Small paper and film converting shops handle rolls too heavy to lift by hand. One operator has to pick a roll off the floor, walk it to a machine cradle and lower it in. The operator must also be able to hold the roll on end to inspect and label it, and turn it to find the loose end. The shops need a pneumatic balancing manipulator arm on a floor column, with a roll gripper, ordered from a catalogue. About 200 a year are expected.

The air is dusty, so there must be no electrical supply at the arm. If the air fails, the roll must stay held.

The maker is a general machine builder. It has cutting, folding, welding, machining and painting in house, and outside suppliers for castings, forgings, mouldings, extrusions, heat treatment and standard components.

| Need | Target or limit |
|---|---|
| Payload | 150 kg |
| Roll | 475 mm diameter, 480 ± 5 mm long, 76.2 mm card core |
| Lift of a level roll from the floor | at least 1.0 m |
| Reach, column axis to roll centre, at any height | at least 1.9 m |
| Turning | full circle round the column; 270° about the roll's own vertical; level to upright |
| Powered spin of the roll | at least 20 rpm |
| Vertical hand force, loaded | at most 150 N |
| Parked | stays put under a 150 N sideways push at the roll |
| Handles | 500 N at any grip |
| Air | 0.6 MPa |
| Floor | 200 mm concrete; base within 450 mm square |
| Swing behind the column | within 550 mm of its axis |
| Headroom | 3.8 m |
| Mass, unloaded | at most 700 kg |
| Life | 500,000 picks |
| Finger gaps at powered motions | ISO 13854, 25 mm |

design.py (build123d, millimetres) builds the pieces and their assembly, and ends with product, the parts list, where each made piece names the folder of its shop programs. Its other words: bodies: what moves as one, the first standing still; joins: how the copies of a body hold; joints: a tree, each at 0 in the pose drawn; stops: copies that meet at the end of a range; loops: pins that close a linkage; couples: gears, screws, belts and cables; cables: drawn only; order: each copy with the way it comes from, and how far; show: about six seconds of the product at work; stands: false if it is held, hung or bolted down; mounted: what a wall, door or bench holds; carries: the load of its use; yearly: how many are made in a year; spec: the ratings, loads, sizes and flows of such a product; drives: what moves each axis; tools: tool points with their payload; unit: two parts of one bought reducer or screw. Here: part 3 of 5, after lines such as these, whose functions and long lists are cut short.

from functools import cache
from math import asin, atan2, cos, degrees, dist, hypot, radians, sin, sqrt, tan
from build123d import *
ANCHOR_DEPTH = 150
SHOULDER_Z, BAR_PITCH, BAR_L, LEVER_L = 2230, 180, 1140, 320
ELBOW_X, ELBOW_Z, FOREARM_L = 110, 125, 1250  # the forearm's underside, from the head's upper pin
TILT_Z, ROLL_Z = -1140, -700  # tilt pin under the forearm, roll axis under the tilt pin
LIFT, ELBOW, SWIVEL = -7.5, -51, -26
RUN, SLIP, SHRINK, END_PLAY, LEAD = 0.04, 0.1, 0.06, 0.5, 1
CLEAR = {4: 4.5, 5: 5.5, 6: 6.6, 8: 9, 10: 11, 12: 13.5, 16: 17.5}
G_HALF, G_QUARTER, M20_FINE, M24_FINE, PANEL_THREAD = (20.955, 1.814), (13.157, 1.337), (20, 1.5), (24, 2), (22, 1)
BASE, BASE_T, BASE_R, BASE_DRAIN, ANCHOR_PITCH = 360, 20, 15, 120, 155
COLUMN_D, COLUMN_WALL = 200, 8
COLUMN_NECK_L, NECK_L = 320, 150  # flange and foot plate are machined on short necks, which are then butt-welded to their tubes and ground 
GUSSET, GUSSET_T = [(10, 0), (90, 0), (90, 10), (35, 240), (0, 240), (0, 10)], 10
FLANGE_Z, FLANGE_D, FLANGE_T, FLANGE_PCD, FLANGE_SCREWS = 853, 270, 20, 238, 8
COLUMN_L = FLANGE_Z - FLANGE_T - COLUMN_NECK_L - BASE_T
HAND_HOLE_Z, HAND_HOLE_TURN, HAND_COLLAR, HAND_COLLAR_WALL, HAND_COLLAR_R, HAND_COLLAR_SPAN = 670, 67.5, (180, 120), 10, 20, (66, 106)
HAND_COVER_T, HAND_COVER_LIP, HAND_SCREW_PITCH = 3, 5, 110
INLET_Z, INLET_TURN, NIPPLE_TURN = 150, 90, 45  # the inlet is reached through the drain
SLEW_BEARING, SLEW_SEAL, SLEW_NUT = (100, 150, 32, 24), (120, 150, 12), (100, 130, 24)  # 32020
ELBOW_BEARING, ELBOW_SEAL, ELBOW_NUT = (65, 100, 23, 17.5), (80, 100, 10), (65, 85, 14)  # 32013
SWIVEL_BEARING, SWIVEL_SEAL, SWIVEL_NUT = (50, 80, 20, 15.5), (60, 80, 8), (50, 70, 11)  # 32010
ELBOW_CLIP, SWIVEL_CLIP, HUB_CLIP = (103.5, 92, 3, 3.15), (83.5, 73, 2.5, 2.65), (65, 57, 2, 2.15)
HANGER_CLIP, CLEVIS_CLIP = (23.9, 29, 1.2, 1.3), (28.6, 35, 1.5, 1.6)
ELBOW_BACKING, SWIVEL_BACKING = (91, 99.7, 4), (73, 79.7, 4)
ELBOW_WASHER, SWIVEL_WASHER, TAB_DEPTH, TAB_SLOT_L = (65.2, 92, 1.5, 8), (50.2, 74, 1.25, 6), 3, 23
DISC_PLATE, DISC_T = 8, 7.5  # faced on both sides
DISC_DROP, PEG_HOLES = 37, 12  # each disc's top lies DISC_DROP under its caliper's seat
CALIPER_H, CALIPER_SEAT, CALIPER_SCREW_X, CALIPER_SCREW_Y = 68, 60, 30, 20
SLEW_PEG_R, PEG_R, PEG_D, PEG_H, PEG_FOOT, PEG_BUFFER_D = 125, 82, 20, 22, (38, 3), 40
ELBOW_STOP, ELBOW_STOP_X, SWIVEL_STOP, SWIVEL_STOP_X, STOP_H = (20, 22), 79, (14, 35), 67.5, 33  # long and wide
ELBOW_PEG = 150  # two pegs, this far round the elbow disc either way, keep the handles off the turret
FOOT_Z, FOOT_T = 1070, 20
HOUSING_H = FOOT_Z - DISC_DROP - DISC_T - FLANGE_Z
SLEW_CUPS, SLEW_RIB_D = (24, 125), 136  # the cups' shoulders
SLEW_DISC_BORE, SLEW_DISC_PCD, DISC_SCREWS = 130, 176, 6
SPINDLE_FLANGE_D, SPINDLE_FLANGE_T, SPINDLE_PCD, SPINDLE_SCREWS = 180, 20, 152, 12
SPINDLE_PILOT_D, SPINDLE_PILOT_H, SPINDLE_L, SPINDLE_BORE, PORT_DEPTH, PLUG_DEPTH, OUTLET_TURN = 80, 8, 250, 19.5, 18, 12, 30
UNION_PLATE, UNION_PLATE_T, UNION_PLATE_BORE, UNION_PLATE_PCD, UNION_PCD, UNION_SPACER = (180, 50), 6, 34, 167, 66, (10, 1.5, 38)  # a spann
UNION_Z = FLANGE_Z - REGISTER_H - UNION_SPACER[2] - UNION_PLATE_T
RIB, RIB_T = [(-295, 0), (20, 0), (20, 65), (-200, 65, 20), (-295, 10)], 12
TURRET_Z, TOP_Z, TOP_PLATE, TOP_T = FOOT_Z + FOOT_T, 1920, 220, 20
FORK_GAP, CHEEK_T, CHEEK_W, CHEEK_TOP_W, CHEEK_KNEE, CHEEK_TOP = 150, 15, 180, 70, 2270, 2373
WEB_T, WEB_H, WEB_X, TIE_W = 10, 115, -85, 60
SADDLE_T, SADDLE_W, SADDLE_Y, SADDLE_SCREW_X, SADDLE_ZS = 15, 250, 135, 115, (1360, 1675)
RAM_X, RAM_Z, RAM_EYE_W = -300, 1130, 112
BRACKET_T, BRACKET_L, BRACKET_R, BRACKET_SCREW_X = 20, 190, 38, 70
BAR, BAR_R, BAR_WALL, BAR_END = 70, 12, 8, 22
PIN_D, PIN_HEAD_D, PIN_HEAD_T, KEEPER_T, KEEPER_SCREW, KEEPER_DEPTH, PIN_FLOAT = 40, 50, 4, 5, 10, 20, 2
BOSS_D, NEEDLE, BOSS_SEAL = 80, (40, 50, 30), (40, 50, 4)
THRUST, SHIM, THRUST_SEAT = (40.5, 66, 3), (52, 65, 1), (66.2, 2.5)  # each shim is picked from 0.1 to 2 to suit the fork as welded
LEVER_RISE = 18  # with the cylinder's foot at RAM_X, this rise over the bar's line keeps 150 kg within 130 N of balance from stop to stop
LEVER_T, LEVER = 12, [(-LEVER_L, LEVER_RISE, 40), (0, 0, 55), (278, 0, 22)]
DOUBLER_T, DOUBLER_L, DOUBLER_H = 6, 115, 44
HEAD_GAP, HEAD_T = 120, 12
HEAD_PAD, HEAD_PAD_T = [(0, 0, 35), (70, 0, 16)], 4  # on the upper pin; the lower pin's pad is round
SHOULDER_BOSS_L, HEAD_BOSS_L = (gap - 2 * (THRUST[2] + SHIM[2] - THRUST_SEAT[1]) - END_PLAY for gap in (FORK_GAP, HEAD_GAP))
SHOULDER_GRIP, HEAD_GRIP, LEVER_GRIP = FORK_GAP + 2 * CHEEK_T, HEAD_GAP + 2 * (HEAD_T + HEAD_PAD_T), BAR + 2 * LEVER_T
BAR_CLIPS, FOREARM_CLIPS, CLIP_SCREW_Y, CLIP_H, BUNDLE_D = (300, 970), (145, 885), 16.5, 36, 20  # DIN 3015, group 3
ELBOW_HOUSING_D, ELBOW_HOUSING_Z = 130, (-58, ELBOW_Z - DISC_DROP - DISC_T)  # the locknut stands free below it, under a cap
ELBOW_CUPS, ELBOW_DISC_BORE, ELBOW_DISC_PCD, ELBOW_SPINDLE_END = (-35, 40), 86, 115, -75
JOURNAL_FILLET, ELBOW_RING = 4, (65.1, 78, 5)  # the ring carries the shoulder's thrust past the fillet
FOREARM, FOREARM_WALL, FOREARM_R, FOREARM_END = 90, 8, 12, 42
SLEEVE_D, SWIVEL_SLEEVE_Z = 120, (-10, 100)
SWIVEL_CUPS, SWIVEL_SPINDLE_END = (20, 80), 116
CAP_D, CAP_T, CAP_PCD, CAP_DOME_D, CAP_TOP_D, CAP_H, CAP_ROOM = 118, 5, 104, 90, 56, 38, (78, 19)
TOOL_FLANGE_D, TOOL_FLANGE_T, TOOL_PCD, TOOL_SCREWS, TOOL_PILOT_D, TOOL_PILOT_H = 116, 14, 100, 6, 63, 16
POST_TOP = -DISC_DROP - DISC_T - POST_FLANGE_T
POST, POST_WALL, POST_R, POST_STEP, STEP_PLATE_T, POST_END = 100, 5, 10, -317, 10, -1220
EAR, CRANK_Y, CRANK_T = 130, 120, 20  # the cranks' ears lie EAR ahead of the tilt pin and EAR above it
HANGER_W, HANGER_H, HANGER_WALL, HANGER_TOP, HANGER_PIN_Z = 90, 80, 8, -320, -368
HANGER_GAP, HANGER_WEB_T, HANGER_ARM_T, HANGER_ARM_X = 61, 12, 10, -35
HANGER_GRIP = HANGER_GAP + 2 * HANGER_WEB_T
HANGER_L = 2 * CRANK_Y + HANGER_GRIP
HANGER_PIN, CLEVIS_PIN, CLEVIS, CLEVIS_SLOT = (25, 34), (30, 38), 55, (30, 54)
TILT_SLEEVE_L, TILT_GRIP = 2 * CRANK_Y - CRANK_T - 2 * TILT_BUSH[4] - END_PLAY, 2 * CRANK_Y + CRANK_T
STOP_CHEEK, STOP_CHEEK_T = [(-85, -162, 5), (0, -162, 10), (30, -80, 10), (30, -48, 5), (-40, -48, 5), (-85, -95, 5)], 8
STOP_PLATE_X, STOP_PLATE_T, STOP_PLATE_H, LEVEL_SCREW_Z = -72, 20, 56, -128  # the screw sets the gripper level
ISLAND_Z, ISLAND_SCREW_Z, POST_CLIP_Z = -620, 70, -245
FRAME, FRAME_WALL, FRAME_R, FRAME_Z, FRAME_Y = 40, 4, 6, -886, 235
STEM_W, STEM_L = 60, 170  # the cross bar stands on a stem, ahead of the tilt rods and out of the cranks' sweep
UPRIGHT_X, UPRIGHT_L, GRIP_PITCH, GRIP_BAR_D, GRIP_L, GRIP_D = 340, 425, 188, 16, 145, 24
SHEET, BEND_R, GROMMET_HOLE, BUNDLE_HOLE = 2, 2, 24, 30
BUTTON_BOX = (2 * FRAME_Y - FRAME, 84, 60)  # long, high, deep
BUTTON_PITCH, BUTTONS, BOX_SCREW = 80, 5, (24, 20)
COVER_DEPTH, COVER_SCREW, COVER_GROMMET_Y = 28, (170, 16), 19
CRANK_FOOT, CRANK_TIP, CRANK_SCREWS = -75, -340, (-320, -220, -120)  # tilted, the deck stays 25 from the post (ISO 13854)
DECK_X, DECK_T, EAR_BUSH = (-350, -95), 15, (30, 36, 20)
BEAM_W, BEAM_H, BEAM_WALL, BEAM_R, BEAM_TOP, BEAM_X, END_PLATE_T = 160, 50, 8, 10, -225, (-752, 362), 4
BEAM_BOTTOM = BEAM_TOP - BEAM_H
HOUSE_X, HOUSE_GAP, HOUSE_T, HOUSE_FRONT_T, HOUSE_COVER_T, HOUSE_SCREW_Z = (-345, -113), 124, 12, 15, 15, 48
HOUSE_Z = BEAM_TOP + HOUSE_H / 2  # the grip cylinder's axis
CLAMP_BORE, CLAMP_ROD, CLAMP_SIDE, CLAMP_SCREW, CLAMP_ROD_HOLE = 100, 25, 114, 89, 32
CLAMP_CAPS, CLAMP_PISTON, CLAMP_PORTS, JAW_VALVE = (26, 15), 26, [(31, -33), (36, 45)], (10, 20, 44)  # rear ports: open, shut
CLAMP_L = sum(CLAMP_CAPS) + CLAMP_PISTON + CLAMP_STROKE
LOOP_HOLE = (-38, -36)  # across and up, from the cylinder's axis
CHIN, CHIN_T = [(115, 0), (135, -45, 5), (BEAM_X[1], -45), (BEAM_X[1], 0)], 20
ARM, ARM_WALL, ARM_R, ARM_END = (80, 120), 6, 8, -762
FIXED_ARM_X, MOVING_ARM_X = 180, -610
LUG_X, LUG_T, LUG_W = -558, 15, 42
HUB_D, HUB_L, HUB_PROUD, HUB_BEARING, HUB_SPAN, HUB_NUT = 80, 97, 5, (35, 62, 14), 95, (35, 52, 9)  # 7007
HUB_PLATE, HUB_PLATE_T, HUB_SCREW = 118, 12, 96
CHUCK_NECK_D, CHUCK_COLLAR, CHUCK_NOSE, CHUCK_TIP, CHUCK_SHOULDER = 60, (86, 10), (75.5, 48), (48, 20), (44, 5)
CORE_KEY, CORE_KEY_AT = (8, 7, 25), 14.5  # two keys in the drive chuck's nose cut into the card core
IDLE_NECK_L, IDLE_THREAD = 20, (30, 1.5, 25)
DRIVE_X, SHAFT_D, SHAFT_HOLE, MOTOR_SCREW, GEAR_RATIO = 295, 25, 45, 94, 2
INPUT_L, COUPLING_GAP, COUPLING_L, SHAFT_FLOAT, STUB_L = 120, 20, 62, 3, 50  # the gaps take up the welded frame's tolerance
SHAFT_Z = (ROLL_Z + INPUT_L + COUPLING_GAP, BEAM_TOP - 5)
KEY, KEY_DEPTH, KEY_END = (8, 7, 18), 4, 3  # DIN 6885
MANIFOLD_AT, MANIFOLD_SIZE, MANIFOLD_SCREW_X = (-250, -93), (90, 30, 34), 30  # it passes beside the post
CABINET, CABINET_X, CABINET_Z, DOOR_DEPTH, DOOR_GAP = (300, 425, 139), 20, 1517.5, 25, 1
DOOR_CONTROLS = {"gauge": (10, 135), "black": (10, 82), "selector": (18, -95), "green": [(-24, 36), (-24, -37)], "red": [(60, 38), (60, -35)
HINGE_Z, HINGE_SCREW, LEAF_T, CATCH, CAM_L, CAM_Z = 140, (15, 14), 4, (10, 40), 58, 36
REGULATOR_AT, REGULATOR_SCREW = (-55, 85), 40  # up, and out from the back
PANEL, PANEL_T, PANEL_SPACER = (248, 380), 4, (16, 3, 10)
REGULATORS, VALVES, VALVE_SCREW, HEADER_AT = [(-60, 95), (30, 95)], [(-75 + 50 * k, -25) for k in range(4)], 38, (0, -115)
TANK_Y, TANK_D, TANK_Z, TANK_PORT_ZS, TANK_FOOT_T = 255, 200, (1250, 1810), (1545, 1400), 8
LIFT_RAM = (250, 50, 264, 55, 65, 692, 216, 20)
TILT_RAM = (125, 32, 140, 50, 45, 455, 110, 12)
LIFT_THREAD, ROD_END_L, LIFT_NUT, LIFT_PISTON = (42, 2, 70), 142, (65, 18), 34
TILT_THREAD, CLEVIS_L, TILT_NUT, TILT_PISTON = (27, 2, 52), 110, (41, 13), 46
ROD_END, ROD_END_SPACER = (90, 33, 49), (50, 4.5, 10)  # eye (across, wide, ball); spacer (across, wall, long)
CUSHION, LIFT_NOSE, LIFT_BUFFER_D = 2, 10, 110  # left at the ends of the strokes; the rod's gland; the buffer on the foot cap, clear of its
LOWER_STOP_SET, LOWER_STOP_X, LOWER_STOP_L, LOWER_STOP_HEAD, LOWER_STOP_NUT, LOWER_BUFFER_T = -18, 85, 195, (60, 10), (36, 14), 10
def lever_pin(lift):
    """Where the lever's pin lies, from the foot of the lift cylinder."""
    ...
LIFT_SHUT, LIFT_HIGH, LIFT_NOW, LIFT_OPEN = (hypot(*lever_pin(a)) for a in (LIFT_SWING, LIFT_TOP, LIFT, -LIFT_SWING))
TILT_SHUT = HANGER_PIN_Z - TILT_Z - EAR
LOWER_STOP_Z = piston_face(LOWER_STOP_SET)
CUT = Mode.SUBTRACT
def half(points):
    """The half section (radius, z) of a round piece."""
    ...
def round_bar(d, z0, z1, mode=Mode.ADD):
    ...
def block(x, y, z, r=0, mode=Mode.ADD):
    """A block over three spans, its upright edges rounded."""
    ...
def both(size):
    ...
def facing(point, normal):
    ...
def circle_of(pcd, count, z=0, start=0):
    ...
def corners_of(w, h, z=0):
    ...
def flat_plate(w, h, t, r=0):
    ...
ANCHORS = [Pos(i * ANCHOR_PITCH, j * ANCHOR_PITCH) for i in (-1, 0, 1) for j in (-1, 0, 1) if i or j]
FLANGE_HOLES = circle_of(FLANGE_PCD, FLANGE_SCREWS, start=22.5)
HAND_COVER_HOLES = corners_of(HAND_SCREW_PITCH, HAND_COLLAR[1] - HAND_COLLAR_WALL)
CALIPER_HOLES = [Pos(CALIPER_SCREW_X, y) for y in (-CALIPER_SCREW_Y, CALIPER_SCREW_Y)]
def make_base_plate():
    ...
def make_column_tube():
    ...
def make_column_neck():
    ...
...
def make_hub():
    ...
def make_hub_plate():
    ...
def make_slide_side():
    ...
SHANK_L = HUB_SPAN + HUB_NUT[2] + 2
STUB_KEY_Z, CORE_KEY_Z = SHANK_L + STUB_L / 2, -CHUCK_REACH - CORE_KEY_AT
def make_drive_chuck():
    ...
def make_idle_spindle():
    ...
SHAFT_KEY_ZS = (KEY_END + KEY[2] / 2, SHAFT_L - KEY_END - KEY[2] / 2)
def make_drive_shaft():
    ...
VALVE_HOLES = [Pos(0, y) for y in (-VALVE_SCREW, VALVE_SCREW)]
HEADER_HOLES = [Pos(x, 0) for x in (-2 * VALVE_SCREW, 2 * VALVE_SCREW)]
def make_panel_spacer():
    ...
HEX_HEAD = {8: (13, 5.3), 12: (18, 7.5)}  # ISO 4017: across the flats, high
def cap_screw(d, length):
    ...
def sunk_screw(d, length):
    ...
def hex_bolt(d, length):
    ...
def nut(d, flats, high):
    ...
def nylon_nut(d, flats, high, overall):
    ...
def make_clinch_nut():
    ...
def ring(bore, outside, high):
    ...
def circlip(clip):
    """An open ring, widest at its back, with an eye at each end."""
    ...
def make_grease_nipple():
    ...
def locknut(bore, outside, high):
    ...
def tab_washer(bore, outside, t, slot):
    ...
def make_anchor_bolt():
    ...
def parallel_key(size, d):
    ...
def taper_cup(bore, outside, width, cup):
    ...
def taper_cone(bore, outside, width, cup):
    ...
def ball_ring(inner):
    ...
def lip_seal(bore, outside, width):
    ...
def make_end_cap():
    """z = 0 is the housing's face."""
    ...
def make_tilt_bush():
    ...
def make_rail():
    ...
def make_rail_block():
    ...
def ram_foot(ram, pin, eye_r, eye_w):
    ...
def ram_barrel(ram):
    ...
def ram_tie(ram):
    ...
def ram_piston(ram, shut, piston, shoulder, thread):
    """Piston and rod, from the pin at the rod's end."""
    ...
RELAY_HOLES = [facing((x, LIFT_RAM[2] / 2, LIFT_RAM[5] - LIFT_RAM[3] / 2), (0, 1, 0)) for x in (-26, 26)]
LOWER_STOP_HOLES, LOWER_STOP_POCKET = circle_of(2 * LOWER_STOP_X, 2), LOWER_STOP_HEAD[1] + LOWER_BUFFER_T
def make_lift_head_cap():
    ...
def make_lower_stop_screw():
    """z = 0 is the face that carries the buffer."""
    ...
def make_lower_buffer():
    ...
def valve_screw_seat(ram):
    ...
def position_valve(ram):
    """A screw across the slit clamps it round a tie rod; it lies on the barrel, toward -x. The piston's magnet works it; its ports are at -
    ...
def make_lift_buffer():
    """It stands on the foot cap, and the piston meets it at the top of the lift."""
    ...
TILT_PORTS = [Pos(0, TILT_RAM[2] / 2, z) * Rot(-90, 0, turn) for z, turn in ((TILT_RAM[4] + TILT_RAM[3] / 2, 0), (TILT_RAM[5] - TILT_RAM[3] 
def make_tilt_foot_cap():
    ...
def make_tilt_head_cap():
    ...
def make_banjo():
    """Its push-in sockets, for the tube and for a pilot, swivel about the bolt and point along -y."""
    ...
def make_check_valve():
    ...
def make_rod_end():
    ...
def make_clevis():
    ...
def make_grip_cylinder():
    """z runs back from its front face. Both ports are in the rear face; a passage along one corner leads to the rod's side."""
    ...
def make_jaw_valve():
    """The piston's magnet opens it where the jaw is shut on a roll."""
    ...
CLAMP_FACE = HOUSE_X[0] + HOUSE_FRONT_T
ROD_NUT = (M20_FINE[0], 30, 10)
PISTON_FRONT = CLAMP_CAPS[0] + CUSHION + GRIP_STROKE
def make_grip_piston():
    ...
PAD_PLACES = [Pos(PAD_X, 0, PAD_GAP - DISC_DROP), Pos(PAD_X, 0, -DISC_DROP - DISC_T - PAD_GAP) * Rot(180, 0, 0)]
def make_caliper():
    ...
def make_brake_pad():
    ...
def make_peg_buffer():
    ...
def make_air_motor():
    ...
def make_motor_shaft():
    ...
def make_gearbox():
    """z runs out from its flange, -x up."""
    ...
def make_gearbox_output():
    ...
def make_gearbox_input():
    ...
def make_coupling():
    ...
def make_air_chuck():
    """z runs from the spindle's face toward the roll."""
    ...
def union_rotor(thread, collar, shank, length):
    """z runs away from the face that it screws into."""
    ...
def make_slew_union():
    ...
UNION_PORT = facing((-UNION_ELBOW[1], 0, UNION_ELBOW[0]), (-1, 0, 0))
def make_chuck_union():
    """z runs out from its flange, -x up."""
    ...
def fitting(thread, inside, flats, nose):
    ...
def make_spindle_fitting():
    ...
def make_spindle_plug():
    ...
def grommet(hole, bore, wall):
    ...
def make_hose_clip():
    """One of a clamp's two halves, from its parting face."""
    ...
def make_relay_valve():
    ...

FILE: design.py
def make_reservoir():
    r, (low, top) = TANK_D / 2, TANK_Z
    with BuildPart() as tank:
        with BuildSketch(Plane.XZ):
            with Locations((0, (low + top) / 2)):
                RectangleRounded(TANK_D, top - low, 0.7 * r)
                RectangleRounded(TANK_D - 6, top - low - 6, 0.7 * r - 3, mode=CUT)
            split(bisect_by=Plane.YZ)
        revolve(axis=Axis.Z)
        round_bar(34, top - 2, top + 25)
        round_bar(22, top + 25, top + 72)  # safety valve
        round_bar(22, low - 35, low + 2)
        for x, z in zip((1, -1), TANK_PORT_ZS):
            with Locations(facing((x * (r - 2), 0, z), (x, 0, 0))):
                round_bar(24, 0, 25)
                round_bar(12, -5, 25, CUT)
        for z in SADDLE_ZS:
            block(both(SADDLE_W), (SADDLE_Y - TANK_Y, SADDLE_Y - TANK_Y + TANK_FOOT_T), (z - 20, z + 20))
            block(both(30), (SADDLE_Y - TANK_Y, 1.5 - r), (z - 20, z + 20))
            with Locations([facing((x, SADDLE_Y - TANK_Y, z), (0, 1, 0)) for x in (-SADDLE_SCREW_X, SADDLE_SCREW_X)]):
                Hole(CLEAR[8] / 2, TANK_FOOT_T + 1)
    return tank.part


REGULATOR_HOLES = corners_of(2 * REGULATOR_SCREW, 30)


def make_filter_regulator():
    """z runs out from the cabinet's side, y up."""
    with BuildPart() as unit:
        block(both(2 * REGULATOR_SCREW + 14), both(46), (0, LEAF_T), 4)
        block(both(56), both(50), (LEAF_T, 78), 6)
        with Locations(facing((0, 0, 48), (0, 1, 0))):
            round_bar(42, 25, 72)
            round_bar(46, -82, -25)
            round_bar(14, -100, -82)
        round_bar(16, 78, 96)
        round_bar(44, 96, 122)
        round_bar(20, -18, 0)
        with Locations(facing((28, 0, 48), (1, 0, 0))):
            round_bar(22, 0, 22)
        with Locations(REGULATOR_HOLES):
            Hole(CLEAR[4] / 2)
    return unit.part


def panel_valve(w, high, knob=0):
    with BuildPart() as valve:
        block(both(w), both(2 * VALVE_SCREW + 12), (0, 4), 3)
        block(both(w), both(2 * VALVE_SCREW - 18), (4, high), 3)
        if knob:
            round_bar(knob, high, high + 22)
            round_bar(0.7 * knob, high + 22, high + 40)
        with Locations(VALVE_HOLES):
            Hole(CLEAR[4] / 2)
    return valve.part


def make_memory_volume():
    with BuildPart() as volume:
        block(both(30), both(2 * VALVE_SCREW + 12), (0, 4), 3)
        with Locations(facing((0, 0, 23), (0, 1, 0))):
            Cylinder(20, 2 * VALVE_SCREW - 18)
        with Locations(VALVE_HOLES):
            Hole(CLEAR[4] / 2)
    return volume.part


def make_header():
    with BuildPart() as header:
        block(both(4 * VALVE_SCREW + 12), both(32), (0, 4), 3)
        block(both(4 * VALVE_SCREW - 18), both(32), (4, 40), 3)
        with Locations(HEADER_HOLES):
            Hole(CLEAR[4] / 2)
    return header.part


def make_valve_island():
    with BuildPart() as island:
        block(both(76), both(2 * ISLAND_SCREW_Z + 20), (0, 9), 4)
        for y in (-45, -15, 15, 45):
            block(both(76), (y - 14, y + 14), (9, 46), 2)
        block(both(60), both(112), (9, 40))
        with Locations((0, -ISLAND_SCREW_Z), (0, ISLAND_SCREW_Z)):
            Hole(CLEAR[4] / 2)
    return island.part


def make_manifold():
    with BuildPart() as manifold:
        add(flat_plate(*MANIFOLD_SIZE, 3))
        with Locations(MANIFOLD_HOLES):
            Hole(CLEAR[6] / 2)
    return manifold.part


def panel_head(w, h, high, r):
    with BuildPart() as head:
        if w == h:
            revolve(half([(0, 0), (w / 2, 0), (w / 2, high - 4), (w / 2 - 3, high - 3), (w / 2 - 4, high), (0, high)]), Axis.Z)
        else:
            block(both(w), both(h), (0, high), r)
            block(both(w - 10), both(h - 10), (high - 1, high), r - 2, CUT)
        round_bar(PANEL_THREAD[0], -14, 0)
    return head.part


def selector(d):
    with BuildPart() as head:
        add(panel_head(d, d, 10, 0))
        block(both(7), both(d - 8), (10, 22), 3)
    return head.part


def make_mushroom_button():
    with BuildPart() as head:
        add(panel_head(29, 29, 13, 0))
        revolve(half([(0, 13), (20, 13), (20, 24, 7), (0, 24)]), Axis.Z)
    return head.part


def panel_back(cam=0):
    """The nut behind the panel, with its valve or with the lock's cam."""
    with BuildPart() as back:
        round_bar(32, -18, 0)
        block(both(26), both(22), (-40, -18), 3)
        if cam:
            block((-cam, 0), both(18), (-40, -CAM_Z))
        round_bar(PANEL_THREAD[0], -15, 0, CUT)
    return back.part


def make_hinge():
    with BuildPart() as hinge:
        block(both(2 * HINGE_SCREW[1] + 14), both(2 * HINGE_SCREW[0] + 18), (0, LEAF_T), 3)
        with Locations(facing((0, 0, 5), (0, 1, 0))):
            Cylinder(4.5, 2 * HINGE_SCREW[0] + 18)
        with Locations(corners_of(2 * HINGE_SCREW[1], 2 * HINGE_SCREW[0])):
            Hole(CLEAR[4] / 2)
    return hinge.part


def make_grip():
    with BuildPart() as grip:
        round_bar(GRIP_D, 8, GRIP_L)
        fillet(grip.edges().sort_by(Axis.Z)[-1], 5)
        round_bar(GRIP_BAR_D - 0.5, 0, GRIP_L - 5, CUT)
    return grip.part


def make_tube_plug():
    with BuildPart() as plug:
        block(both(FRAME), both(FRAME), (0, 3), FRAME_R)
        block(both(FRAME - 2 * FRAME_WALL + SHRINK), both(FRAME - 2 * FRAME_WALL + SHRINK), (-12, 0), FRAME_R - FRAME_WALL)
    return plug.part


# ---- Frames
FLIP, TO_X, TO_BACK, TO_Y = Rot(180, 0, 0), Rot(0, 90, 0), Rot(0, -90, 0), Rot(-90, 0, 0)


def at(z):
    return Pos(0, 0, z)


def side(y):
    """Stands a plate up, from y toward the viewer."""
    return Pos(0, y, 0) * Rot(90, 0, 0)


def pair(gap, t):
    """Two upright plates, gap apart: the far one, then the near one."""
    return [side(gap / 2 + t), side(-gap / 2)]


def outward(y):
    """Two places at y either side, each facing outward."""
    return [Pos(0, y, 0) * TO_Y, side(-y)]


def opposed(frame, cups):
    """Two tapered bearings, back to back."""
    return [frame * at(cups[0]) * FLIP, frame * at(cups[1])]


WORLD, SITE = Pos(0, 0, 0), at(ANCHOR_DEPTH)  # the anchors stand on the bottom of their pockets; SITE is the top of the concrete
SLEW, FOOT, TURRET, UNION = (SITE * at(z) for z in (FLANGE_Z, FOOT_Z, TURRET_Z, UNION_Z))
INLET = SITE * Rot(0, 0, INLET_TURN) * Pos(COLUMN_D / 2, 0, INLET_Z) * TO_X
COLUMN_NECK = SITE * Rot(0, 0, HAND_HOLE_TURN) * at(BASE_T + COLUMN_L)
HAND_HOLE = SITE * Rot(0, 0, HAND_HOLE_TURN) * Pos(HAND_COLLAR_SPAN[1], 0, HAND_HOLE_Z) * TO_X
SHOULDERS, RAM_FOOT = [SITE * at(SHOULDER_Z), SITE * at(SHOULDER_Z - BAR_PITCH)], SITE * Pos(RAM_X, 0, RAM_Z)
UPPER, LOWER = (frame * Rot(0, -LIFT, 0) for frame in SHOULDERS)
LEVER_EYE = UPPER * Pos(-LEVER_L, 0, LEVER_RISE)
HEAD = UPPER * Pos(BAR_L, 0, 0) * Rot(0, LIFT, 0)
KNUCKLE = HEAD * Pos(ELBOW_X, 0, 0)
FORE = KNUCKLE * at(ELBOW_Z) * Rot(0, 0, ELBOW)
TIP = FORE * Pos(FOREARM_L, 0, 0)
DROP = TIP * Rot(0, 0, SWIVEL)
TOOL = DROP * at(TILT_Z)
RAM = RAM_FOOT * Rot(0, degrees(atan2(*lever_pin(LIFT))), 0)
RAM_ROD = RAM * at(LIFT_NOW)
TILTERS = [DROP * Pos(EAR, CRANK_Y, HANGER_PIN_Z) * FLIP, DROP * Pos(EAR, -CRANK_Y, HANGER_PIN_Z) * Rot(0, 180, 0)]  # ports toward the post
TILT_RODS = [frame * at(TILT_SHUT) for frame in TILTERS]
HUBS = [TOOL * Pos(FIXED_ARM_X - ARM[0] / 2 - HUB_PROUD, 0, ROLL_Z) * TO_X, TOOL * Pos(MOVING_ARM_X + ARM[0] / 2 + HUB_PROUD, 0, ROLL_Z) * TO_BACK * Rot(0, 0, 180)]
DRIVE = TOOL * Pos(DRIVE_X, 0, 0)
CLAMP = TOOL * Pos(CLAMP_FACE, 0, HOUSE_Z) * TO_X
HOUSE_COVER = TOOL * Pos(HOUSE_X[1], 0, HOUSE_Z) * TO_X
MANIFOLD = TOOL * Pos(*MANIFOLD_AT, CRANK_FOOT)
CALIPERS = [FOOT * SLEW_RIM, FORE * ELBOW_RIM, TIP * SWIVEL_RIM]
PEGS = [KNUCKLE * Rot(0, 0, turn) * Pos(PEG_R, 0, ELBOW_Z - DISC_DROP) for turn in (-ELBOW_PEG, ELBOW_PEG)] + [DROP * Pos(-PEG_R, 0, -DISC_DROP)]
LOWER_STOPS = [RAM * at(LOWER_STOP_Z) * place for place in LOWER_STOP_HOLES]
STOP_VALVE = RAM * Rot(0, 0, 45) * Pos(LIFT_RAM[6] / sqrt(2), 0, LOWER_STOP_Z - LIFT_PISTON / 2)
LEVEL_VALVE = TILTERS[0] * Rot(0, 0, 225) * Pos(TILT_RAM[6] / sqrt(2), 0, TILT_RAM[4] + TILT_RAM[3] + CUSHION + TILT_PISTON / 2) * FLIP
GRIP_CHECK, CHUCK_CHECK = CLAMP * Pos(*CLAMP_PORTS[1], CLAMP_L), HUBS[1] * at(HUB_L) * UNION_PORT
JAW_VALVE_SEAT = CLAMP * Pos(CLAMP_SIDE / 2, -32, PISTON_FRONT + CLAMP_PISTON / 2)
CLIPS = [UPPER * Pos(x, 0, BAR / 2) for x in BAR_CLIPS] + [FORE * Pos(x, 0, FOREARM) for x in FOREARM_CLIPS] + [DROP * Pos(0, FOREARM / 2, POST_CLIP_Z) * Rot(-90, 0, 90)]
HEAD_EYES = [HEAD, HEAD * at(-BAR_PITCH)]
BOSSES = [frame * Pos(x, 0, 0) * TO_Y * Rot(0, 0, turn) for x in (0, BAR_L) for frame, turn in ((UPPER, 0), (LOWER, 180))]  # nipples toward the other bar
THRUST_SEATS = [frame * place for frames, boss_l in ((SHOULDERS, SHOULDER_BOSS_L), (HEAD_EYES, HEAD_BOSS_L)) for frame in frames for place in outward(boss_l / 2 - THRUST_SEAT[1])]
BOSS_MOUTHS = [place * at(-LEAD) for place in THRUST_SEATS]
NIPPLES = [frame * place for frame, place in zip((SLEW, KNUCKLE, TIP), GREASE_WAYS)] + [frame * BOSS_GREASE_WAY for frame in BOSSES]
PIVOTS = [*((frame, SHOULDER_GRIP + PIN_FLOAT) for frame in SHOULDERS), *((frame, HEAD_GRIP + PIN_FLOAT) for frame in (*HEAD_EYES, RAM_FOOT)),
          (LEVER_EYE, LEVER_GRIP + PIN_FLOAT), (TOOL, TILT_GRIP + 2 * END_PLAY)]
PIN_PLACES = [frame * side(-length / 2) for frame, length in PIVOTS]
KEEPERS = [frame * Pos(0, length / 2, 0) * TO_Y for frame, length in PIVOTS]
HANGER_PINS, CLEVIS_PINS = ([frame * side(-grip / 2) for frame in frames] for frames, grip in ((TILTERS, HANGER_GRIP), (TILT_RODS, CLEVIS)))
UPRIGHTS = [DROP * Pos(UPRIGHT_X, y, FRAME_Z) * Rot(0, 0, turn) for y, turn in ((FRAME_Y, 0), (-FRAME_Y, 180))]
GRIPS = [frame * Pos(0, FRAME / 2, z) * TO_Y for frame in UPRIGHTS for z in GRIP_ZS]
BOX = DROP * Pos(BOX_FRONT, 0, FRAME_Z) * TO_BACK * Rot(0, 0, 90)
BOX_COVER = BOX * at(BUTTON_BOX[2] + SHEET + BEND_R) * FLIP
BOX_GROMMET = BOX_COVER * Pos(0, COVER_GROMMET_Y)
BOX_BUTTONS = [BOX * Pos(x, 0, 0) * FLIP for x in BUTTON_XS] + [BOX * RELEASE_HOLE]  # stop, load, tilt, turn, brake, release
ISLAND = DROP * Pos(0, POST / 2, ISLAND_Z) * TO_Y
CAB = SITE * Pos(CABINET_X, -SADDLE_Y, CABINET_Z) * Rot(90, 0, 0)
DOOR_FACE = CAB * at(CABINET[2] + DOOR_GAP + DOOR_DEPTH)
BOARD = CAB * Pos(-CABINET_X, 0, SHEET + PANEL_SPACER[2] + PANEL_T)
FILTER = CAB * Pos(CABINET[0] / 2, *REGULATOR_AT) * TO_X
HINGES = [CAB * Pos(CABINET[0] / 2, y, CABINET[2]) * TO_X for y in (-HINGE_Z, HINGE_Z)]
ON_DOOR = {name: [DOOR_FACE * Pos(*p) for p in (places if isinstance(places, list) else [places])] for name, places in DOOR_CONTROLS.items()}
TANK = SITE * Pos(0, TANK_Y, 0)
# The screws that go into clinch nuts, each on the outside of its sheet
HINGE_SEATS = [frame * place for frame in HINGES for place in corners_of(2 * HINGE_SCREW[1], 2 * HINGE_SCREW[0])]
FILTER_SEATS = [FILTER * place for place in REGULATOR_HOLES]
COVER_SEATS = [BOX_COVER * Pos(x, 0, COVER_SCREW[1]) * place for place in outward(BUTTON_BOX[1] / 2) for x in (-COVER_SCREW[0], COVER_SCREW[0])]
BOX_SEATS = [frame * Pos(0, -FRAME / 2, z) * TO_Y for frame in UPRIGHTS for z in (-BOX_SCREW[0], BOX_SCREW[0])]

if __name__ == "__main__":
    gusset, rib, cheek, saddle, bracket = make_gusset(), make_foot_rib(), make_cheek(), make_saddle(), make_cylinder_bracket()
    anchor, spacer, panel_spacer, nipple = make_anchor_bolt(), make_union_spacer(), make_panel_spacer(), make_grease_nipple()
    shoulder_boss, head_boss, lever, doubler, head_plate = make_shoulder_boss(), make_head_boss(), make_lever_plate(), make_bar_doubler(), make_head_plate()
    shoulder_pin, head_pin, keeper, hanger_pin, clevis_pin = make_shoulder_pin(), make_head_pin(), make_keeper(), make_hanger_pin(), make_clevis_pin()

    slew_cup, elbow_cup, swivel_cup = (taper_cup(*b) for b in (SLEW_BEARING, ELBOW_BEARING, SWIVEL_BEARING))
    slew_cone, elbow_cone, swivel_cone = (taper_cone(*b) for b in (SLEW_BEARING, ELBOW_BEARING, SWIVEL_BEARING))
    elbow_backing, swivel_backing = make_elbow_backing_ring(), make_swivel_backing_ring()
    caliper, pad, clip, bush = make_caliper(), make_brake_pad(), make_hose_clip(), make_tilt_bush()
    web, hanger_arm, stop_cheek, clevis = make_hanger_web(), make_hanger_arm(), make_stop_cheek(), make_clevis()
    lift_tie, tilt_tie, tilt_barrel, tilt_head = ram_tie(LIFT_RAM), ram_tie(TILT_RAM), ram_barrel(TILT_RAM), make_tilt_head_cap()
    tilt_foot, check_valve, banjo, peg, peg_buffer = make_tilt_foot_cap(), make_check_valve(), make_banjo(), make_stop_peg(), make_peg_buffer()
    upper_pad, lower_pad, stop_screw, lower_buffer = make_upper_head_pad(), make_lower_head_pad(), make_lower_stop_screw(), make_lower_buffer()
    hub_nut, core_key, small_selector, large_selector = locknut(*HUB_NUT), parallel_key(CORE_KEY, CHUCK_NOSE[0]), selector(29), selector(40)
    tilt_piston = ram_piston(TILT_RAM, TILT_SHUT, TILT_PISTON, CLEVIS_L + TILT_NUT[1] + 3, TILT_THREAD)
    side_bar, upright, grip_bar, grip, plug = make_frame_side_bar(), make_upright(), make_grip_bar(), make_grip(), make_tube_plug()
    crank, chin, house_side, jaw_cap, hub, hub_plate = make_bell_crank(), make_chin_plate(), make_house_side(), make_jaw_cap(), make_hub(), make_hub_plate()
    slide_side, rail, rail_block, key, inner_ring, outer_ring = make_slide_side(), make_rail(), make_rail_block(), parallel_key(KEY, SHAFT_D), ball_ring(True), ball_ring(False)
    button, button_back, hinge, regulator, valve = panel_head(29, 29, 13, 0), panel_back(), make_hinge(), panel_valve(46, 48, 42), panel_valve(30, 42)
    sheet_grommet, clinch, boss_seal, rod_end_spacer = grommet(GROMMET_HOLE, 16, SHEET), make_clinch_nut(), lip_seal(*BOSS_SEAL), make_rod_end_spacer()
    assembly = Compound(children=[
        SITE * make_base_plate(),  # Base plate-1
        SITE * at(BASE_T) * Rot(0, 0, INLET_TURN) * make_column_tube(),  # Column tube-1
        COLUMN_NECK * make_column_neck(),  # Column neck-1
        HAND_HOLE * make_hand_hole_collar(),  # Hand hole collar-1
        HAND_HOLE * make_hand_hole_cover(),  # Hand hole cover-1
        *[HAND_HOLE * at(HAND_COVER_T) * place * cap_screw(5, 12) for place in HAND_COVER_HOLES],  # Hand hole screw
        *[SITE * place * side(GUSSET_T / 2) * gusset for place in circle_of(COLUMN_D, 4, BASE_T, 45)],  # Gusset
        SLEW * at(-FLANGE_T) * make_column_flange(),  # Column flange-1
        *[SITE * place * Rot(0, 0, -45) * anchor for place in ANCHORS],  # Anchor bolt
        *[SITE * place * at(BASE_T) * ring(17, 30, 3) for place in ANCHORS],  # Anchor washer
        *[SITE * place * at(BASE_T + 3) * nylon_nut(16, 24, 14.8, 19.6) for place in ANCHORS],  # Anchor nut
        INLET * fitting(M20_FINE, 24, 26, 18),  # Air inlet-1
        SLEW * make_slew_housing(),  # Slew housing-1
        *[SLEW * at(-FLANGE_T) * place * FLIP * cap_screw(16, 40) for place in FLANGE_HOLES],  # Flange screw
        *[place * slew_cup for place in opposed(SLEW, SLEW_CUPS)],  # Slew bearing cup
        *[place * slew_cone for place in opposed(SLEW, SLEW_CUPS)],  # Slew bearing cone
        SLEW * at(HOUSING_H - SLEW_SEAL[2]) * lip_seal(*SLEW_SEAL),  # Slew seal-1
        *[place * nipple for place in NIPPLES],  # Grease nipple
        SLEW * at(HOUSING_H) * make_slew_disc(),  # Slew disc-1
        *[SLEW * place * sunk_screw(8, 20) for place in circle_of(SLEW_DISC_PCD, DISC_SCREWS, HOUSING_H + DISC_T)],  # Slew disc screw
        FOOT * make_slew_spindle(),  # Slew spindle-1
        *[FOOT * place * FLIP * hex_bolt(12, 35) for place in circle_of(SPINDLE_PCD, SPINDLE_SCREWS, -SPINDLE_FLANGE_T, 15)],  # Spindle screw
        FOOT * at(SLEW_NUT_Z) * FLIP * locknut(*SLEW_NUT),  # Slew locknut-1
        FOOT * at(SPINDLE_PILOT_H) * make_spindle_plug(),  # Spindle plug-1
        FOOT * SPINDLE_OUTLET * make_spindle_fitting(),  # Spindle fitting-1
        *[UNION * place * spacer for place in circle_of(UNION_PLATE_PCD, 2, UNION_PLATE_T)],  # Union spacer
        UNION * make_union_plate(),  # Union plate-1
        *[UNION * place * FLIP * cap_screw(6, 55) for place in circle_of(UNION_PLATE_PCD, 2)],  # Union plate screw
        UNION * FLIP * make_slew_union(),  # Slew union-1
        FOOT * at(-SPINDLE_L) * FLIP * union_rotor(G_HALF, 27, 20, 55),  # Slew union rotor-1
        *[UNION * place * FLIP * cap_screw(6, 12) for place in circle_of(UNION_PCD, 2, -6)],  # Union screw
        FOOT * make_foot_plate(),  # Foot plate-1
        *[TURRET * place * rib for place in pair(COLUMN_D, RIB_T)],  # Foot rib
        TURRET * make_tube_neck(),  # Tube neck-1
        TURRET * at(NECK_L) * make_turret_tube(),  # Turret tube-1
        SITE * at(TOP_Z) * make_top_plate(),  # Top plate-1
        *[SHOULDERS[0] * place * cheek for place in pair(FORK_GAP, CHEEK_T)],  # Cheek
        SITE * Pos(WEB_X, 0, TOP_Z + TOP_T + WEB_H / 2) * TO_X * make_back_web(),  # Back web-1
        SITE * at(CHEEK_TOP - WEB_T) * make_top_tie(),  # Top tie-1
        *[SITE * at(z - SADDLE_T / 2) * Rot(0, 0, turn) * saddle for turn in (0, 180) for z in SADDLE_ZS],  # Saddle
        *[RAM_FOOT * place * bracket for place in pair(2 * BRACKET_Y - BRACKET_T, BRACKET_T)],  # Cylinder bracket
        *[FOOT * place * FLIP * cap_screw(12, 40) for place in BRACKET_HOLES],  # Bracket screw
        *[frame * caliper for frame in CALIPERS],  # Brake caliper
        *[frame * place * pad for frame in CALIPERS for place in PAD_PLACES],  # Brake piston
        *[frame * place * at(-CALIPER_SEAT) * FLIP * cap_screw(8, 70) for frame in CALIPERS for place in CALIPER_HOLES],  # Caliper screw
        UPPER * make_upper_bar(),  # Upper bar-1
        LOWER * make_lower_bar(),  # Lower bar-1
        *[frame * shoulder_boss for frame in BOSSES[:2]],  # Shoulder boss
        *[frame * head_boss for frame in BOSSES[2:]],  # Head boss
        *[UPPER * place * lever for place in pair(BAR, LEVER_T)],  # Lever plate
        *[frame * place * doubler for frame in (UPPER * Pos(BAR_L, 0, 0) * Rot(0, 0, 180), LOWER * Pos(BAR_L, 0, 0) * Rot(0, 0, 180), LOWER) for place in pair(BAR, DOUBLER_T)],  # Bar doubler
        *[place * at(-BOSS_SEAL[2] - NEEDLE[2]) * ring(*NEEDLE) for place in BOSS_MOUTHS],  # Needle bearing
        *[place * at(-BOSS_SEAL[2]) * boss_seal for place in BOSS_MOUTHS],  # Boss seal
        *[place * ring(*SHIM) for place in THRUST_SEATS],  # Boss shim
        *[place * at(SHIM[2]) * ring(*THRUST) for place in THRUST_SEATS],  # Thrust washer
        *[place * shoulder_pin for place in PIN_PLACES[:2]],  # Shoulder pin
        *[place * head_pin for place in PIN_PLACES[2:5]],  # Head pin
        PIN_PLACES[5] * make_lever_pin(),  # Lever pin-1
        PIN_PLACES[6] * make_tilt_pin(),  # Tilt pin-1
        *[place * keeper for place in KEEPERS],  # Keeper
        *[place * at(KEEPER_T) * cap_screw(KEEPER_SCREW, 20) for place in KEEPERS],  # Keeper screw with thread lock
        RAM * ram_barrel(LIFT_RAM),  # Lift cylinder-1
        RAM * ram_foot(LIFT_RAM, PIN_D + SLIP, 36, RAM_EYE_W),  # Lift cylinder foot cap-1
        RAM * make_lift_head_cap(),  # Lift cylinder head cap-1
        RAM * at(LIFT_RAM[4] + LIFT_RAM[3]) * make_lift_buffer(),  # Lift buffer-1
        *[place * lower_buffer for place in LOWER_STOPS],  # Lower buffer
        *[place * at(LOWER_BUFFER_T) * stop_screw for place in LOWER_STOPS],  # Lower stop screw
        *[RAM * at(LIFT_RAM[5]) * place * nut(M24_FINE[0], *LOWER_STOP_NUT) for place in LOWER_STOP_HOLES],  # Lower stop nut
        STOP_VALVE * position_valve(LIFT_RAM),  # Stop valve-1
        STOP_VALVE * valve_screw_seat(LIFT_RAM) * cap_screw(4, 12),  # Position valve screw-1
        *[RAM * place * lift_tie for place in corners_of(LIFT_RAM[6], LIFT_RAM[6])],  # Lift cylinder tie rod
        RAM_ROD * ram_piston(LIFT_RAM, LIFT_SHUT, LIFT_PISTON, ROD_END_L + LIFT_NUT[1] + 2, LIFT_THREAD),  # Lift piston rod-1
        RAM_ROD * at(-ROD_END_L - LIFT_NUT[1]) * nut(LIFT_THREAD[0], *LIFT_NUT),  # Lift rod nut-1
        RAM_ROD * make_rod_end(),  # Rod end-1
        *[LEVER_EYE * place * rod_end_spacer for place in outward(BAR / 2 - ROD_END_SPACER[2])],  # Rod end spacer
        RAM * make_relay_valve(),  # Relay valve-1
        *[RAM * place * at(20) * cap_screw(8, 35) for place in RELAY_HOLES],  # Relay screw
        *[HEAD * place * head_plate for place in pair(HEAD_GAP, HEAD_T)],  # Head plate
        *[HEAD_EYES[0] * place * upper_pad for place in pair(HEAD_GAP + 2 * HEAD_T, HEAD_PAD_T)],  # Upper head pad
        *[HEAD_EYES[1] * place * lower_pad for place in pair(HEAD_GAP + 2 * HEAD_T, HEAD_PAD_T)],  # Lower head pad
        KNUCKLE * make_elbow_housing(),  # Elbow housing-1
        *[place * at(-ELBOW_BACKING[2] - ELBOW_CLIP[2]) * circlip(ELBOW_CLIP) for place in opposed(KNUCKLE, ELBOW_CUPS)],  # Elbow circlip
        *[place * at(-ELBOW_BACKING[2]) * elbow_backing for place in opposed(KNUCKLE, ELBOW_CUPS)],  # Elbow backing ring
        *[place * elbow_cup for place in opposed(KNUCKLE, ELBOW_CUPS)],  # Elbow bearing cup
        *[place * elbow_cone for place in opposed(KNUCKLE, ELBOW_CUPS)],  # Elbow bearing cone
        KNUCKLE * at(ELBOW_HOUSING_Z[1] - ELBOW_SEAL[2]) * lip_seal(*ELBOW_SEAL),  # Elbow seal-1
        KNUCKLE * at(ELBOW_HOUSING_Z[0]) * make_end_cap(),  # Elbow end cap-1
        KNUCKLE * at(ELBOW_HOUSING_Z[1]) * make_elbow_disc(),  # Elbow disc-1
        *[KNUCKLE * at(ELBOW_HOUSING_Z[1] + DISC_T) * place * sunk_screw(6, 20) for place in ELBOW_DISC_HOLES],  # Elbow disc screw
        *[frame * peg for frame in PEGS],  # Stop peg
        *[frame * peg_buffer for frame in PEGS[:2]],  # Elbow peg buffer
        *[frame * at(-DISC_T) * FLIP * cap_screw(12, 25) for frame in PEGS[:2]],  # Elbow peg screw
        FORE * at(ELBOW_SHOULDER - ELBOW_RING[2]) * make_elbow_ring(),  # Elbow ring-1
        FORE * make_elbow_spindle(),  # Elbow spindle-1
        FORE * at(ELBOW_WASHER_Z) * FLIP * tab_washer(*ELBOW_WASHER),  # Elbow tab washer-1
        FORE * at(ELBOW_WASHER_Z - ELBOW_WASHER[2]) * FLIP * locknut(*ELBOW_NUT),  # Elbow locknut-1
        FORE * make_elbow_sleeve(),  # Elbow sleeve-1
        FORE * at(FOREARM / 2) * make_forearm_tube(),  # Forearm tube-1
        TIP * make_swivel_housing(),  # Swivel housing-1
        TIP * at(FOREARM) * make_forearm_strap(),  # Forearm strap-1
        TIP * make_caliper_shelf(),  # Caliper shelf-1
        FORE * Pos(ELBOW_STOP_X, 0, -STOP_H) * make_elbow_stop(),  # Elbow stop-1
        TIP * Pos(SWIVEL_STOP_X, 0, -STOP_H) * make_swivel_stop(),  # Swivel stop-1
        *[frame * at(CLIP_H / 2) * turn * clip for frame in CLIPS for turn in (FLIP, WORLD)],  # Hose clip half
        *[frame * place * cap_screw(6, 40) for frame in CLIPS for place in clip_holes([0], CLIP_H - 6)],  # Clip screw
        *[place * at(-SWIVEL_BACKING[2] - SWIVEL_CLIP[2]) * circlip(SWIVEL_CLIP) for place in opposed(TIP, SWIVEL_CUPS)],  # Swivel circlip
        *[place * at(-SWIVEL_BACKING[2]) * swivel_backing for place in opposed(TIP, SWIVEL_CUPS)],  # Swivel backing ring
        *[place * swivel_cup for place in opposed(TIP, SWIVEL_CUPS)],  # Swivel bearing cup
        *[place * swivel_cone for place in opposed(TIP, SWIVEL_CUPS)],  # Swivel bearing cone
        TIP * at(SWIVEL_SLEEVE_Z[0] + SWIVEL_SEAL[2]) * FLIP * lip_seal(*SWIVEL_SEAL),  # Swivel seal-1
        TIP * at(SWIVEL_SLEEVE_Z[1]) * make_swivel_cap(),  # Swivel cap-1
        *[TIP * place * cap_screw(6, 16) for place in circle_of(CAP_PCD, 4, SWIVEL_SLEEVE_Z[1] + CAP_T, 45)],  # Swivel cap screw
        DROP * make_swivel_spindle(),  # Swivel spindle-1
        DROP * at(SWIVEL_WASHER_Z) * tab_washer(*SWIVEL_WASHER),  # Swivel tab washer-1
        DROP * at(SWIVEL_WASHER_Z + SWIVEL_WASHER[2]) * locknut(*SWIVEL_NUT),  # Swivel locknut-1
        DROP * at(-DISC_DROP - DISC_T) * make_swivel_disc(),  # Swivel disc-1
        *[DROP * at(TOOL_FLANGE_T - DISC_DROP) * place * hex_bolt(8, 40) for place in TOOL_HOLES],  # Tool flange screw
        DROP * at(POST_TOP) * make_post_flange(),  # Post flange-1
        PEGS[2] * peg_buffer,  # Swivel peg buffer-1
        PEGS[2] * at(-DISC_T) * FLIP * cap_screw(12, 25),  # Swivel peg screw-1
        DROP * at(POST_STEP) * make_upper_post(),  # Upper post-1
        DROP * at(POST_STEP - STEP_PLATE_T) * make_step_plate(),  # Step plate-1
        DROP * at(POST_END) * make_lower_post(),  # Lower post-1
        *[DROP * place * hanger_arm for place in pair(POST, HANGER_ARM_T)],  # Hanger arm
        DROP * Pos(EAR, -HANGER_L / 2, HANGER_TOP) * TO_Y * make_hanger_channel(),  # Hanger channel-1
        *[DROP * Pos(EAR, y, HANGER_PIN_Z) * place * web for y in (CRANK_Y, -CRANK_Y) for place in pair(HANGER_GAP, HANGER_WEB_T)],  # Hanger web
        TOOL * TO_Y * make_tilt_sleeve(),  # Tilt sleeve-1
        *[TOOL * place * bush for place in outward(TILT_SLEEVE_L / 2)],  # Tilt bush
        *[TOOL * place * stop_cheek for place in pair(POST, STOP_CHEEK_T)],  # Stop cheek
        TOOL * Pos(STOP_PLATE_X, 0, LEVEL_SCREW_Z) * TO_X * make_stop_plate(),  # Stop plate-1
        TOOL * Pos(HOUSE_X[1] + HOUSE_COVER_T + HEX_HEAD[12][1], 0, LEVEL_SCREW_Z) * TO_BACK * hex_bolt(12, 35),  # Level screw-1
        TOOL * Pos(STOP_PLATE_X, 0, LEVEL_SCREW_Z) * TO_BACK * nut(12, 18, 10.8),  # Level nut-1
        DROP * Pos(POST / 2, 0, FRAME_Z) * TO_X * make_frame_stem(),  # Frame stem-1
        DROP * Pos((POST + FRAME) / 2 + STEM_L, 0, FRAME_Z) * side(FRAME_Y - FRAME / 2) * make_frame_cross_bar(),  # Frame cross bar-1
        *[DROP * Pos(0, y, FRAME_Z) * TO_X * side_bar for y in (FRAME_Y, -FRAME_Y)],  # Frame side bar
        *[frame * upright for frame in UPRIGHTS],  # Upright
        *[frame * at(FRAME_WALL - FRAME) * grip_bar for frame in GRIPS],  # Grip bar
        *[frame * grip for frame in GRIPS],  # Hand grip
        *[place * plug for place in [frame * turn * at(UPRIGHT_L / 2) for turn in (WORLD, FLIP) for frame in UPRIGHTS] + [DROP * Pos(0, y, FRAME_Z) * TO_BACK for y in (FRAME_Y, -FRAME_Y)]],  # Tube plug
        BOX * make_button_box(),  # Button box-1
        *[place * at(FRAME) * cap_screw(4, 50) for place in BOX_SEATS],  # Button box screw
        BOX_COVER * make_button_cover(),  # Button cover-1
        *[place * at(SHEET) * cap_screw(4, 8) for place in COVER_SEATS],  # Button cover screw
        BOX_BUTTONS[0] * make_mushroom_button(),  # Handle stop button-1
        *[place * small_selector for place in BOX_BUTTONS[1:4]],  # Selector
        *[place * large_selector for place in BOX_BUTTONS[4:5] + ON_DOOR["selector"]],  # Brake selector
        *[place * button for place in BOX_BUTTONS[5:] + ON_DOOR["black"]],  # Black button
        *[place * button for place in ON_DOOR["green"]],  # Green indicator
        *[place * button for place in ON_DOOR["red"]],  # Red stop button
        ON_DOOR["gauge"][0] * panel_head(66, 44, 12, 6),  # Pressure gauge-1
        ON_DOOR["lock"][0] * panel_head(30, 92, 6, 12),  # Door lock-1
        *[place * at(-SHEET) * button_back for place in BOX_BUTTONS + ON_DOOR["black"] + ON_DOOR["selector"] + ON_DOOR["green"] + ON_DOOR["red"] + ON_DOOR["gauge"]],  # Button valve
        ON_DOOR["lock"][0] * at(-SHEET) * panel_back(CAM_L),  # Lock cam-1
        ISLAND * make_valve_island(),  # Valve island-1
        *[ISLAND * Pos(0, y, 9) * cap_screw(4, 16) for y in (-ISLAND_SCREW_Z, ISLAND_SCREW_Z)],  # Island screw
        *[frame * tilt_barrel for frame in TILTERS],  # Tilt cylinder
        *[frame * tilt_foot for frame in TILTERS],  # Tilt cylinder foot cap
        *[frame * tilt_head for frame in TILTERS],  # Tilt cylinder head cap
        *[frame * TILT_PORTS[0] * banjo for frame in TILTERS],  # Tilt check valve
        *[frame * TILT_PORTS[1] * banjo for frame in TILTERS],  # Tilt banjo
        LEVEL_VALVE * position_valve(TILT_RAM),  # Level valve-1
        LEVEL_VALVE * valve_screw_seat(TILT_RAM) * cap_screw(4, 12),  # Position valve screw-2
        *[frame * place * tilt_tie for frame in TILTERS for place in corners_of(TILT_RAM[6], TILT_RAM[6])],  # Tilt cylinder tie rod
        *[frame * tilt_piston for frame in TILT_RODS],  # Tilt piston rod
        *[frame * at(-CLEVIS_L - TILT_NUT[1]) * nut(TILT_THREAD[0], *TILT_NUT) for frame in TILT_RODS],  # Tilt rod nut
        *[frame * clevis for frame in TILT_RODS],  # Clevis
        *[place * hanger_pin for place in HANGER_PINS],  # Hanger pin
        *[place * at(-HANGER_GRIP - END_PLAY - HANGER_CLIP[3]) * circlip(HANGER_CLIP) for place in HANGER_PINS],  # Hanger circlip
        *[place * clevis_pin for place in CLEVIS_PINS],  # Clevis pin
        *[place * at(-CLEVIS - END_PLAY - CLEVIS_CLIP[3]) * circlip(CLEVIS_CLIP) for place in CLEVIS_PINS],  # Clevis circlip
        *[TOOL * place * crank for place in pair(2 * CRANK_Y - CRANK_T, CRANK_T)],  # Bell crank
        *[TOOL * Pos(EAR, 0, EAR) * place * ring(EAR_BUSH[0], EAR_BUSH[1] + SHRINK, EAR_BUSH[2]) for place in outward(CRANK_Y - CRANK_T / 2)],  # Ear bush
        TOOL * at(CRANK_FOOT - DECK_T) * make_deck_plate(),  # Deck plate-1
        *[TOOL * at(CRANK_FOOT - DECK_T) * place * FLIP * cap_screw(10, 35) for place in DECK_HOLES],  # Crank screw
        MANIFOLD * make_manifold(),  # Manifold-1
        *[MANIFOLD * place * at(MANIFOLD_SIZE[2]) * cap_screw(6, 45) for place in MANIFOLD_HOLES],  # Manifold screw
        *[TOOL * at(HOUSE_Z) * place * house_side for place in pair(HOUSE_GAP, HOUSE_T)],  # House side
        CLAMP * at(-HOUSE_FRONT_T) * make_house_front(),  # House front-1
        HOUSE_COVER * make_house_cover(),  # House cover-1
        *[HOUSE_COVER * place * at(HOUSE_COVER_T) * cap_screw(6, 25) for place in COVER_HOLES],  # House cover screw
        HOUSE_COVER * Pos(-LOOP_HOLE[1], LOOP_HOLE[0], HOUSE_COVER_T) * grommet(GROMMET_HOLE, 21, HOUSE_COVER_T),  # House grommet-1
        CLAMP * make_grip_cylinder(),  # Grip cylinder-1
        CLAMP * make_grip_piston(),  # Grip piston rod-1
        JAW_VALVE_SEAT * make_jaw_valve(),  # Jaw valve-1

        GRIP_CHECK * check_valve,  # Grip check valve-1
        *[CLAMP * place * FLIP * cap_screw(10, 30) for place in corners_of(CLAMP_SCREW, CLAMP_SCREW, -HOUSE_FRONT_T)],  # Grip cylinder screw
        *[TOOL * Pos(x, 0, HOUSE_Z) * TO_X * nut(*ROD_NUT) for x in (LUG_X + LUG_T, LUG_X - ROD_NUT[2])],  # Grip rod nut
        TOOL * at(BEAM_TOP - BEAM_H / 2) * make_beam(),  # Beam-1
        TOOL * Pos(BEAM_X[0], 0, BEAM_TOP - BEAM_H / 2) * TO_BACK * make_beam_cap(),  # Beam cap-1
        TOOL * Pos(BEAM_X[1], 0, BEAM_TOP - (BEAM_H - CHIN[1][1]) / 2) * TO_X * make_beam_end_plate(),  # Beam end plate-1
        *[TOOL * at(BEAM_BOTTOM) * place * chin for place in pair(ARM[1], CHIN_T)],  # Chin plate
        TOOL * Pos(FIXED_ARM_X, 0, ARM_END) * make_fixed_jaw(),  # Fixed jaw-1
        TOOL * Pos(MOVING_ARM_X, 0, ARM_END) * make_moving_jaw(),  # Moving jaw-1
        *[TOOL * Pos(x, 0, ARM_END - END_PLATE_T) * jaw_cap for x in (FIXED_ARM_X, MOVING_ARM_X)],  # Jaw cap
        *[frame * hub for frame in HUBS],  # Hub
        *[frame * at(HUB_L - HUB_PLATE_T) * hub_plate for frame in HUBS],  # Hub plate
        *[place * at(-HUB_CLIP[2]) * circlip(HUB_CLIP) for frame in HUBS for place in opposed(frame, HUB_SHOULDERS)],  # Hub circlip
        *[frame * at(z) * outer_ring for frame in HUBS for z in (0, HUB_SPAN - HUB_BEARING[2])],  # Hub bearing outer ring
        *[frame * at(z) * inner_ring for frame in HUBS for z in (0, HUB_SPAN - HUB_BEARING[2])],  # Hub bearing inner ring
        *[frame * at(HUB_SPAN) * hub_nut for frame in HUBS],  # Hub locknut
        *[frame * place * cap_screw(8, 20) for frame in HUBS for place in corners_of(HUB_SCREW, HUB_SCREW, HUB_L + 10)],  # Hub plate screw
        HUBS[0] * make_drive_chuck(),  # Drive chuck-1
        *[HUBS[0] * Rot(0, 0, turn) * at(CORE_KEY_Z) * core_key for turn in (0, 180)],  # Core key
        HUBS[0] * at(HUB_L) * make_gearbox(),  # Gearbox-1
        HUBS[0] * at(HUB_L) * make_gearbox_output(),  # Gearbox output-1
        DRIVE * at(ROLL_Z) * make_gearbox_input(),  # Gearbox input-1
        DRIVE * at(SHAFT_Z[0] - COUPLING_GAP / 2) * make_coupling(),  # Coupling-1
        DRIVE * at(SHAFT_Z[0]) * make_drive_shaft(),  # Drive shaft-1
        *[place * key for place in [HUBS[0] * at(STUB_KEY_Z)] + [DRIVE * at(SHAFT_Z[0] + z) for z in SHAFT_KEY_ZS]],  # Key
        DRIVE * at(BEAM_TOP) * make_air_motor(),  # Air motor-1
        DRIVE * at(BEAM_TOP) * make_motor_shaft(),  # Air motor shaft-1
        *[DRIVE * place * cap_screw(6, 20) for place in corners_of(MOTOR_SCREW, MOTOR_SCREW, BEAM_TOP + 12)],  # Motor screw
        HUBS[1] * make_idle_spindle(),  # Idle spindle-1
        HUBS[1] * at(-CHUCK_SHOULDER[1] - IDLE_NECK_L) * FLIP * make_air_chuck(),  # Air chuck-1
        HUBS[1] * at(HUB_L) * make_chuck_union(),  # Chuck union-1
        CHUCK_CHECK * check_valve,  # Chuck check valve-1
        HUBS[1] * at(SHANK_L) * union_rotor(G_QUARTER, 17, 14, 40),  # Chuck union rotor-1
